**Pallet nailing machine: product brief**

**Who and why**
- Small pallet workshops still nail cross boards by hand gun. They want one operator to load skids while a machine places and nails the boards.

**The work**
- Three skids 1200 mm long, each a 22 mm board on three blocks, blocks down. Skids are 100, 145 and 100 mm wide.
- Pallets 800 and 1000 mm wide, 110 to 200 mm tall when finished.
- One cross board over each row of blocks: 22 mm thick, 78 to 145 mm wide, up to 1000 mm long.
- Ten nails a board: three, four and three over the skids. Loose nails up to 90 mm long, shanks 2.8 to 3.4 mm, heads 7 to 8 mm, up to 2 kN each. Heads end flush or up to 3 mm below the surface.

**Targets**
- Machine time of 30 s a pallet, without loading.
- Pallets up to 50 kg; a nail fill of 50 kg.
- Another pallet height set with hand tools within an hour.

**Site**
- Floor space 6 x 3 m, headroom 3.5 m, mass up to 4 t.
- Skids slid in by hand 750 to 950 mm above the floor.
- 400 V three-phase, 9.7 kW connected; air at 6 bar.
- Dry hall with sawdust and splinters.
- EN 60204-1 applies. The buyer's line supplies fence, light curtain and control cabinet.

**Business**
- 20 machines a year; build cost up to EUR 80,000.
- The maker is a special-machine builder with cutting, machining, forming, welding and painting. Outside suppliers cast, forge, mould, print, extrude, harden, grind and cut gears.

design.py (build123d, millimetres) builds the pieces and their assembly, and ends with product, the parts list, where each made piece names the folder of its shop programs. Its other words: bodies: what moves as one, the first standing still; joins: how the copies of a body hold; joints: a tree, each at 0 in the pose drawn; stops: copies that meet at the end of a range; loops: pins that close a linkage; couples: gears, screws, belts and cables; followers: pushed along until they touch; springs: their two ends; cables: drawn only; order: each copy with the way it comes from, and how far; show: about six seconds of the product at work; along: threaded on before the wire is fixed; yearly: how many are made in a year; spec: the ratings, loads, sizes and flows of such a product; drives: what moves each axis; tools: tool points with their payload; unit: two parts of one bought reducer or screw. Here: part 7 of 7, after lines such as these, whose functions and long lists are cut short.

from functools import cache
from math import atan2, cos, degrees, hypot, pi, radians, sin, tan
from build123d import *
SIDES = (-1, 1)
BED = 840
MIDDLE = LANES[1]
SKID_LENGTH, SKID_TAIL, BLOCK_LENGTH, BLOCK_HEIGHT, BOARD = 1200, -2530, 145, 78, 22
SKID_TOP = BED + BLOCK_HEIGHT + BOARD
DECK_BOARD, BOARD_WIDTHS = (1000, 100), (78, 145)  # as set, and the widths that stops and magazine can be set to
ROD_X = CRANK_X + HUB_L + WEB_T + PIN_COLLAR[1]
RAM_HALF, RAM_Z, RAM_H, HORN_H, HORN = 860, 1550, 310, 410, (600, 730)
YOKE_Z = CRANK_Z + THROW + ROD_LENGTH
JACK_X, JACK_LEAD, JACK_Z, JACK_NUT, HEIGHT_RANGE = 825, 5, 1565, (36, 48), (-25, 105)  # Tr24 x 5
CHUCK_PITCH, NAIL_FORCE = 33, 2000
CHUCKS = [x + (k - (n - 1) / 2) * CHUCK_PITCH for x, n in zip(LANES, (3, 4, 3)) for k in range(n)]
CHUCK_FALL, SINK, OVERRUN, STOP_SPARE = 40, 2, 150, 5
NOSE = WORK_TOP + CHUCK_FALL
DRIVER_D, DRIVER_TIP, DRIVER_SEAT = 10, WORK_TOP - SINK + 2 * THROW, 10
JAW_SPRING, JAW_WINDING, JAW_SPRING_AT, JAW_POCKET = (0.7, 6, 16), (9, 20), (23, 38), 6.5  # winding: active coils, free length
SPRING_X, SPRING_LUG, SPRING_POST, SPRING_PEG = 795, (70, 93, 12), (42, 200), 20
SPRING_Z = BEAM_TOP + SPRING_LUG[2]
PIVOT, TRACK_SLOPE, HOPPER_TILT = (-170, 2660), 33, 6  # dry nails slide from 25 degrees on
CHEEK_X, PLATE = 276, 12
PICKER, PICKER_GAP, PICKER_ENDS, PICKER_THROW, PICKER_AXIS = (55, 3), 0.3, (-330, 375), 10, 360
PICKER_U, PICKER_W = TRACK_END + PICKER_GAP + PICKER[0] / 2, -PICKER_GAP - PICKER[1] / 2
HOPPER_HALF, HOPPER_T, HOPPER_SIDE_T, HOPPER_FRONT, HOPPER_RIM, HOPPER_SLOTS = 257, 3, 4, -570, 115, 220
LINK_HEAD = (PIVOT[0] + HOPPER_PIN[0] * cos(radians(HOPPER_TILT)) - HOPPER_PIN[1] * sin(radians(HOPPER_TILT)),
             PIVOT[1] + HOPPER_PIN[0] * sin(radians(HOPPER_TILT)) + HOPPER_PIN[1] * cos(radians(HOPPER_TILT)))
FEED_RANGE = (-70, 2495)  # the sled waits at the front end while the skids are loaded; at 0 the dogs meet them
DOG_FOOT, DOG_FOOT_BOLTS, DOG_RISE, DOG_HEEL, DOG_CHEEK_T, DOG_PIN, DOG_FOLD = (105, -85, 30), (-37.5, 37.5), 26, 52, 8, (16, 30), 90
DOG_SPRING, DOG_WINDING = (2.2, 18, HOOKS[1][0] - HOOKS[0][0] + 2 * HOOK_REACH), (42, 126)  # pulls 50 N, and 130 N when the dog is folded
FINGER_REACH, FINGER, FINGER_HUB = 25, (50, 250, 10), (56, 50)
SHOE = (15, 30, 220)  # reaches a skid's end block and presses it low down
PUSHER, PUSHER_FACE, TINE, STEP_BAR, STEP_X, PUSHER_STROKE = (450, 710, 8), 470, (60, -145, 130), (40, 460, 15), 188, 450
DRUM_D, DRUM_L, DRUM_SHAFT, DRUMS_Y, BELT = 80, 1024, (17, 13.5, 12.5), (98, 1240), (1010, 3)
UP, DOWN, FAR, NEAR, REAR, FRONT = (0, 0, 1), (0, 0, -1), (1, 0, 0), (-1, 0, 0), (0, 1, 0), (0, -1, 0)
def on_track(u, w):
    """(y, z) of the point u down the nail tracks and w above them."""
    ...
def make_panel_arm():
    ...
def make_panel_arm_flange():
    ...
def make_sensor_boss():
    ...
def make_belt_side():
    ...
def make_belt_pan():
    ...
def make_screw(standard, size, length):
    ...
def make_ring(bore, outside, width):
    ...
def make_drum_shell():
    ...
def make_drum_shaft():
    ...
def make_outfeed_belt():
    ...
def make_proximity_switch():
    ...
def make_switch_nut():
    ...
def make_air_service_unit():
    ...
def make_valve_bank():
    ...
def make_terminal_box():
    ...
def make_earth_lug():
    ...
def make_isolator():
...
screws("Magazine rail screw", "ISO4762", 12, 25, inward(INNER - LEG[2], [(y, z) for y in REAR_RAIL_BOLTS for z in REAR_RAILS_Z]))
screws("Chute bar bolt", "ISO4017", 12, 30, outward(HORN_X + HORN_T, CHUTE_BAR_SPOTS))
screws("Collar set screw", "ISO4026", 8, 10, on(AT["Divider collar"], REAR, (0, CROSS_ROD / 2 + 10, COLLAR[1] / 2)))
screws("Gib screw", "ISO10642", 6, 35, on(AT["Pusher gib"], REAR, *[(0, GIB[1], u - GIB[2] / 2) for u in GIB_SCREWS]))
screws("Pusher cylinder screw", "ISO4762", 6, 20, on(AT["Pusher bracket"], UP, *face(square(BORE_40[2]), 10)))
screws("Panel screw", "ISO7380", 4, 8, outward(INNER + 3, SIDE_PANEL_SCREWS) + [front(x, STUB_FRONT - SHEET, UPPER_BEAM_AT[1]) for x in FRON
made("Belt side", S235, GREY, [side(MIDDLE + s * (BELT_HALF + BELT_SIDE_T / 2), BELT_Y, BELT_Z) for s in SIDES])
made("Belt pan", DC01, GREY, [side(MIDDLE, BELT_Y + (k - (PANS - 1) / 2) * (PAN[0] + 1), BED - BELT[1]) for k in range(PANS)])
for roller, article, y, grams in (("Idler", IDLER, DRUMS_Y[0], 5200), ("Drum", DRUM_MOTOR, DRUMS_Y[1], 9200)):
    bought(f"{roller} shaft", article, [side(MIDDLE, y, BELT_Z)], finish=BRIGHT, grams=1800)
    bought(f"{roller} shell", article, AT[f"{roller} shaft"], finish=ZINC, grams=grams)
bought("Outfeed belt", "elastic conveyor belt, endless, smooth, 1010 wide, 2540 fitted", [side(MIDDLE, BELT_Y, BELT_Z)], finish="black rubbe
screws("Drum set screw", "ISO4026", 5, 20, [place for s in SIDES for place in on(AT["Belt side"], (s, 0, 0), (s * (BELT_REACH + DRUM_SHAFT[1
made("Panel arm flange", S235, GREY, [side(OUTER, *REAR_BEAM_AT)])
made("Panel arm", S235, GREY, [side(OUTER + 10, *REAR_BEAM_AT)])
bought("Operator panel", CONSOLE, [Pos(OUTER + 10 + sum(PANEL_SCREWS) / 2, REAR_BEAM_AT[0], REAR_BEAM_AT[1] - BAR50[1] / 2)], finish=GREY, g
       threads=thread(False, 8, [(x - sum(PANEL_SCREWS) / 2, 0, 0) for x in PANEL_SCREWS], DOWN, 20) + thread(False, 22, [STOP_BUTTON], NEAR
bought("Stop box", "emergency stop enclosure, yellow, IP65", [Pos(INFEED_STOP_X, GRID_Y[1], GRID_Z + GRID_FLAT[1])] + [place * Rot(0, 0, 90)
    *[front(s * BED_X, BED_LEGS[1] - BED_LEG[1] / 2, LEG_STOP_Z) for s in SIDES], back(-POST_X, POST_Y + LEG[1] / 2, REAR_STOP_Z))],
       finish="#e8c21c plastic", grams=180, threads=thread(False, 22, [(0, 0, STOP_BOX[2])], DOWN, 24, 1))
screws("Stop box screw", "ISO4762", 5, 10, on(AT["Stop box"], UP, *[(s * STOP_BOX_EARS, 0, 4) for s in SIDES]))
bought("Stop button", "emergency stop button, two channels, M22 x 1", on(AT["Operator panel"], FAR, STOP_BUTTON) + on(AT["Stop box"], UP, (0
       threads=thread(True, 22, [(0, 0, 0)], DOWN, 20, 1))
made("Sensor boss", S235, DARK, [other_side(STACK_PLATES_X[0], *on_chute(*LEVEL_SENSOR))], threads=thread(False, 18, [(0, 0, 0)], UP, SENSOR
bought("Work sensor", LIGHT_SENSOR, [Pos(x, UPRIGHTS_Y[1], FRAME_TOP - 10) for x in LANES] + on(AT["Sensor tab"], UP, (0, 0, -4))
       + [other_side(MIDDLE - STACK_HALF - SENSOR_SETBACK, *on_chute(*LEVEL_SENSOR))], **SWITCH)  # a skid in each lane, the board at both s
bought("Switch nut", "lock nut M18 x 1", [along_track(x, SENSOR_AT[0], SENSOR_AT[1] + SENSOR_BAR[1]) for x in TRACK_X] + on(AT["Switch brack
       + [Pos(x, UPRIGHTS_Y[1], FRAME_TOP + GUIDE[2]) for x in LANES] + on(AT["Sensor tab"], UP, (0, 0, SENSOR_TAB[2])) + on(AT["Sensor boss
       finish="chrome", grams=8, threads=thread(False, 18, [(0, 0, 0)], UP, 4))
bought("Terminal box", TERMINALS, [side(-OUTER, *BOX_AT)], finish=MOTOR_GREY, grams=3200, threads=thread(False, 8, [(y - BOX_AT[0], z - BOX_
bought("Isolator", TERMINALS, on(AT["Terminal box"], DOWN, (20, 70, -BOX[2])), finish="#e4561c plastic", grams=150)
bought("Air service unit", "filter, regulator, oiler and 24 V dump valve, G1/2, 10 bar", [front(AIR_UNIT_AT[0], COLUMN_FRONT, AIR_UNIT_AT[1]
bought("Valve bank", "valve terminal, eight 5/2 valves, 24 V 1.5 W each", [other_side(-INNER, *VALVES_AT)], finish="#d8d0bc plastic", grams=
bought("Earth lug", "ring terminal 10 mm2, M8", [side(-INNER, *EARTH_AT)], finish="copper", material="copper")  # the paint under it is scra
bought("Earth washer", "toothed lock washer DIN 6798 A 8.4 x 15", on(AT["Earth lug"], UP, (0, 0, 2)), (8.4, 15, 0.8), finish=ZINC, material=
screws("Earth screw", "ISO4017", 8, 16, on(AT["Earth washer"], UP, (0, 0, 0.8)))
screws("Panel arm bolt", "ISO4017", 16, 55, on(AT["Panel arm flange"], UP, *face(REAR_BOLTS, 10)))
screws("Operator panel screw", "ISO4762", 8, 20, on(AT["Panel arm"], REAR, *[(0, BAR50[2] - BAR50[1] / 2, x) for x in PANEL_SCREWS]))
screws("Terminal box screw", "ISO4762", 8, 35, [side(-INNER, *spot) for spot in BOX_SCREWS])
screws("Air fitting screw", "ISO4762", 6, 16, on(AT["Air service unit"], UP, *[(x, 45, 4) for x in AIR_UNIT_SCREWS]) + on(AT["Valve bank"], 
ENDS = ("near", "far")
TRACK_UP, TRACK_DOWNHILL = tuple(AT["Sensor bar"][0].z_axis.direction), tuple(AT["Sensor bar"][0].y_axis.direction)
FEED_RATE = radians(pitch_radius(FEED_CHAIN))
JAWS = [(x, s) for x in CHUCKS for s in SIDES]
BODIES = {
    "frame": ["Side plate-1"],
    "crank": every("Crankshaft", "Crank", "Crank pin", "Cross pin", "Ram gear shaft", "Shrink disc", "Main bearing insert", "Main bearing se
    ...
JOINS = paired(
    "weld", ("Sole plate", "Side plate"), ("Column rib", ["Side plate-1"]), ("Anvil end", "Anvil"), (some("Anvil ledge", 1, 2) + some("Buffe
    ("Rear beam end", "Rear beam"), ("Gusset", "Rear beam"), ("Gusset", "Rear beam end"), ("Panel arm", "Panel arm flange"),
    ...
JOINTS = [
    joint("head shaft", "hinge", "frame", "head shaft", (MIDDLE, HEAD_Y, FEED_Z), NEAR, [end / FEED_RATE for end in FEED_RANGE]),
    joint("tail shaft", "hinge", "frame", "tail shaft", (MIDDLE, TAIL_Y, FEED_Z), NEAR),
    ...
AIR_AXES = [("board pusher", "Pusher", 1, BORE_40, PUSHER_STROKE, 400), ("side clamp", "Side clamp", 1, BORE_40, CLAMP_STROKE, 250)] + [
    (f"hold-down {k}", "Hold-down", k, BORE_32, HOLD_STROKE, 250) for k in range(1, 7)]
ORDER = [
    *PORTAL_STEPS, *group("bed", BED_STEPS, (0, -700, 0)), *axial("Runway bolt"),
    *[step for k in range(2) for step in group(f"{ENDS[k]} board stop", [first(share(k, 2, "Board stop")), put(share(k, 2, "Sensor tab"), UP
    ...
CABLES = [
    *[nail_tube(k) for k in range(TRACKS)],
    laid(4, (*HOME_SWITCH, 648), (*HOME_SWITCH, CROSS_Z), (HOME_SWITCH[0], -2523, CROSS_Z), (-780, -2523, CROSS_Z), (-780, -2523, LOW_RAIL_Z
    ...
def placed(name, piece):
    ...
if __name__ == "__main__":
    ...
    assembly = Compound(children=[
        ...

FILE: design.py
        *placed("Belt side", make_belt_side()),  # Belt side
        *placed("Belt pan", make_belt_pan()),  # Belt pan
        *placed("Idler shaft", make_drum_shaft()),  # Idler shaft
        *placed("Idler shell", make_drum_shell()),  # Idler shell
        *placed("Drum shaft", make_drum_shaft()),  # Drum shaft
        *placed("Drum shell", make_drum_shell()),  # Drum shell
        *placed("Outfeed belt", make_outfeed_belt()),  # Outfeed belt
        *placed("Drum set screw", make_screw(*SIZES["Drum set screw"])),  # Drum set screw
        *placed("Panel arm flange", make_panel_arm_flange()),  # Panel arm flange
        *placed("Panel arm", make_panel_arm()),  # Panel arm
        *placed("Operator panel", make_operator_panel()),  # Operator panel
        *placed("Stop box", make_stop_box()),  # Stop box
        *placed("Stop box screw", make_screw(*SIZES["Stop box screw"])),  # Stop box screw
        *placed("Stop button", make_stop_button()),  # Stop button
        *placed("Sensor boss", make_sensor_boss()),  # Sensor boss
        *placed("Work sensor", make_proximity_switch()),  # Work sensor
        *placed("Switch nut", make_switch_nut()),  # Switch nut
        *placed("Terminal box", make_terminal_box()),  # Terminal box
        *placed("Isolator", make_isolator()),  # Isolator
        *placed("Air service unit", make_air_service_unit()),  # Air service unit
        *placed("Valve bank", make_valve_bank()),  # Valve bank
        *placed("Earth lug", make_earth_lug()),  # Earth lug
        *placed("Earth washer", make_ring(*SIZES["Earth washer"])),  # Earth washer
        *placed("Earth screw", make_screw(*SIZES["Earth screw"])),  # Earth screw
        *placed("Panel arm bolt", make_screw(*SIZES["Panel arm bolt"])),  # Panel arm bolt
        *placed("Operator panel screw", make_screw(*SIZES["Operator panel screw"])),  # Operator panel screw
        *placed("Terminal box screw", make_screw(*SIZES["Terminal box screw"])),  # Terminal box screw
        *placed("Air fitting screw", make_screw(*SIZES["Air fitting screw"])),  # Air fitting screw
    ])

ROWS = [-SKID_TAIL - SKID_LENGTH + DECK_BOARD[1] / 2 + k * (SKID_LENGTH - DECK_BOARD[1]) / 2 for k in range(3)]  # the end boards lie flush

PAD_GAP = AT["Hold-down pad"][0].position.Z - SKID_TOP

product = {
    "name": "Pallet nailing machine",
    "yearly": 20,
    "pieces": PIECES,
    "bodies": BODIES,
    "joins": JOINS,
    "joints": JOINTS,
    "stops": [
        *[{"joint": "feed", "at": at, "between": ["Dog beam-1", f"Buffer-{2 * k + 1}"]} for k, at in enumerate(FEED_RANGE)],
        *[{"joint": f"dog {k}", "at": at, "between": [f"Dog post-{k}", f"Dog foot-{k}"]} for k in (1, 2, 3) for at in (0, DOG_FOLD)],
        *[{"joint": "magazine", "at": at, "between": ["Chute horn-1", "Magazine bolt-1"]} for at in HEIGHT_RANGE],
        {"joint": "chuck beam", "at": 0, "between": ["Strap-1", "Beam buffer-1"]},
        {"joint": "chuck beam", "at": OVERRUN, "between": ["Strap-1", "Strap bush-1"]},
        *[{"joint": name, "at": at, "between": [f"{piece} piston rod-{k}", f"{piece} cylinder-{k}"]} for name, piece, k, _, stroke, _ in AIR_AXES for at in (0, stroke)],
    ],
    "loops": [
        *[{"between": [f"{end} rod", "yoke"], "at": [s * ROD_X, 0, YOKE_Z], "axis": FAR} for s, end in zip(SIDES, ENDS)],
        {"between": ["hopper link", "hopper"], "at": [-CHEEK_X, *LINK_HEAD], "axis": FAR},
        {"between": ["picker", "eccentric"], "type": "slot", "at": [PICKER_AXIS - PICKER_THROW, *on_track(PICKER_U, PICKER_W)], "axis": TRACK_UP, "along": TRACK_DOWNHILL},
    ],
    "couples": [
        # Two chains draw the sled, and two screws set the height; one of each is listed
        {"follows": "feed", "drive": "head shaft", "ratio": FEED_RATE, "between": ["Chain lug-1", "Feed sprocket-1"], "belt": "Feed chain-1"},
        {"follows": "tail shaft", "drive": "head shaft", "between": ["Feed sprocket-3", "Feed sprocket-1"], "belt": "Feed chain-1"},
        {"follows": "height", "drive": "height screw", "ratio": JACK_LEAD / 360, "between": ["Height nut-2", "Height screw-2"], "unit": True},
        {"follows": "near height screw", "drive": "height screw", "between": ["Height sprocket-1", "Height sprocket-2"], "belt": "Height chain-1"},
        {"follows": "magazine", "drive": "lift screw", "ratio": JACK_LEAD / 360, "between": ["Lift nut-1", "Lift screw-1"], "unit": True},
        {"follows": "idler", "drive": "drum", "between": ["Idler shell-1", "Drum shell-1"], "belt": "Outfeed belt-1"},
    ],
    "followers": [
        {"joint": "chuck beam", "between": ["Stop lug-1", "Stop screw-1"], "toward": -1},  # with a deck board under them the chucks land on it 5 earlier
        *[{"joint": f"jaw {k + 1}", "between": [f"Jaw-{k + 1}", f"Driver-{k // 2 + 1}"], "toward": -1} for k in range(len(JAWS))],
    ],
    "springs": [
        *[{"copy": f"Dog spring-{k + 1}", "from": ["sled", list(place.position)], "to": [f"dog {k + 1}", list((place * Pos(0, 0, DOG_SPRING[2])).position)]} for k, place in enumerate(AT["Dog spring"])],
        *[{"copy": f"Beam spring-{k + 1}", "from": ["chuck beam", [s * SPRING_X, 0, SPRING_Z]], "to": ["ram", [s * SPRING_X, 0, RAM_Z]]} for k, s in enumerate(SIDES)],
        *[{"copy": f"Jaw spring-{k + 1}", "from": [f"jaw {k + 1}", [x, s * JAW_SPRING_AT[0], NOSE + JAW_SPRING_AT[1]]],
           "to": ["chuck beam", [x, s * JAW_SPRING_AT[0], NOSE + JAW_SPRING_AT[1] + JAW_SPRING[2]]]} for k, (x, s) in enumerate(JAWS)],
    ],
    "drives": [
        {"joint": "head shaft", "by": ["Feed gearmotor-1", "Feed gear shaft-1"], "rated": 185, "peak": 300, "speed": 432, "brake": True},
        {"joint": "crank", "by": ["Ram gearmotor-1", "Ram gear shaft-1"], "rated": 1180, "peak": 1770, "speed": 348, "brake": True},
        {"joint": "hopper crank", "by": ["Hopper gearmotor-1", "Hopper gear shaft-1"], "rated": 180, "peak": 300, "speed": 48, "brake": True},
        {"joint": "eccentric", "by": ["Picker gearmotor-1", "Picker gear shaft-1"], "rated": 7, "peak": 14, "speed": 408, "brake": True},
        {"joint": "drum", "by": ["Drum shaft-1", "Drum shell-1"], "rated": 12, "peak": 20, "speed": 716},
        *[{"joint": name, "by": [f"{piece} cylinder-{k}", f"{piece} piston rod-{k}"], "rated": int(0.54 * pi * kind[0] ** 2 / 4), "peak": int(0.6 * pi * kind[0] ** 2 / 4), "speed": speed}
          for name, piece, k, kind, _, speed in AIR_AXES],
    ],
    "tools": [
        {"on": "Dog beam-1", "at": [MIDDLE, SKID_TAIL, BED + 45], "payload_kg": 50},  # the pallet, which is pushed and not carried
        {"on": "Hopper tray-1", "at": [0, PIVOT[0] + HOPPER_FRONT / 2, PIVOT[1]], "payload_kg": 50},
    ],
    "cables": CABLES,
    "order": ORDER,
    "show": [
        {"move": {"side clamp": FINGER_REACH - SHOE[0]}, "seconds": 0.3},
        {"move": {"side clamp": 0}, "seconds": 0.2},
        *[step for k, holding in enumerate((range(1, 7), range(3, 7), ())) for step in (
            {"move": {"head shaft": ROWS[k] / FEED_RATE, "hopper crank": 120 * k + 60}, "seconds": 1.3 if k else 2.5},
            {"move": {**{f"hold-down {j}": PAD_GAP for j in holding}, "board pusher": PUSHER_FACE - DECK_BOARD[1] / 2, "eccentric": 360 * (k + 1), "hopper crank": 120 * k + 90}, "seconds": 1.1},
            {"move": {"board pusher": PUSHER_STROKE / 2}, "seconds": 0.5},
            {"move": {"crank": 360 * (k + 1), "board pusher": 0, "hopper crank": 120 * (k + 1)}, "seconds": 1.1},
            *[{"move": {f"hold-down {j}": 0 for j in holding}, "seconds": 0.5}] * bool(holding))],
        {"move": {"skids": SKID_LENGTH / 2.4, "drum": degrees(SKID_LENGTH / 2.4 / (DRUM_D / 2))}, "seconds": 1},
    ],
    "spec": {
        "grams": 3300000,
        "volts": 400,
        "watts": 9700,
        "loads": [{"on": "Wear plate-1", "newtons": len(CHUCKS) * NAIL_FORCE, "way": DOWN, "at": [MIDDLE, 0, BED]}, {"on": "Driver-5", "newtons": NAIL_FORCE, "way": UP, "at": [CHUCKS[4], 0, DRIVER_TIP]}],
    },
}
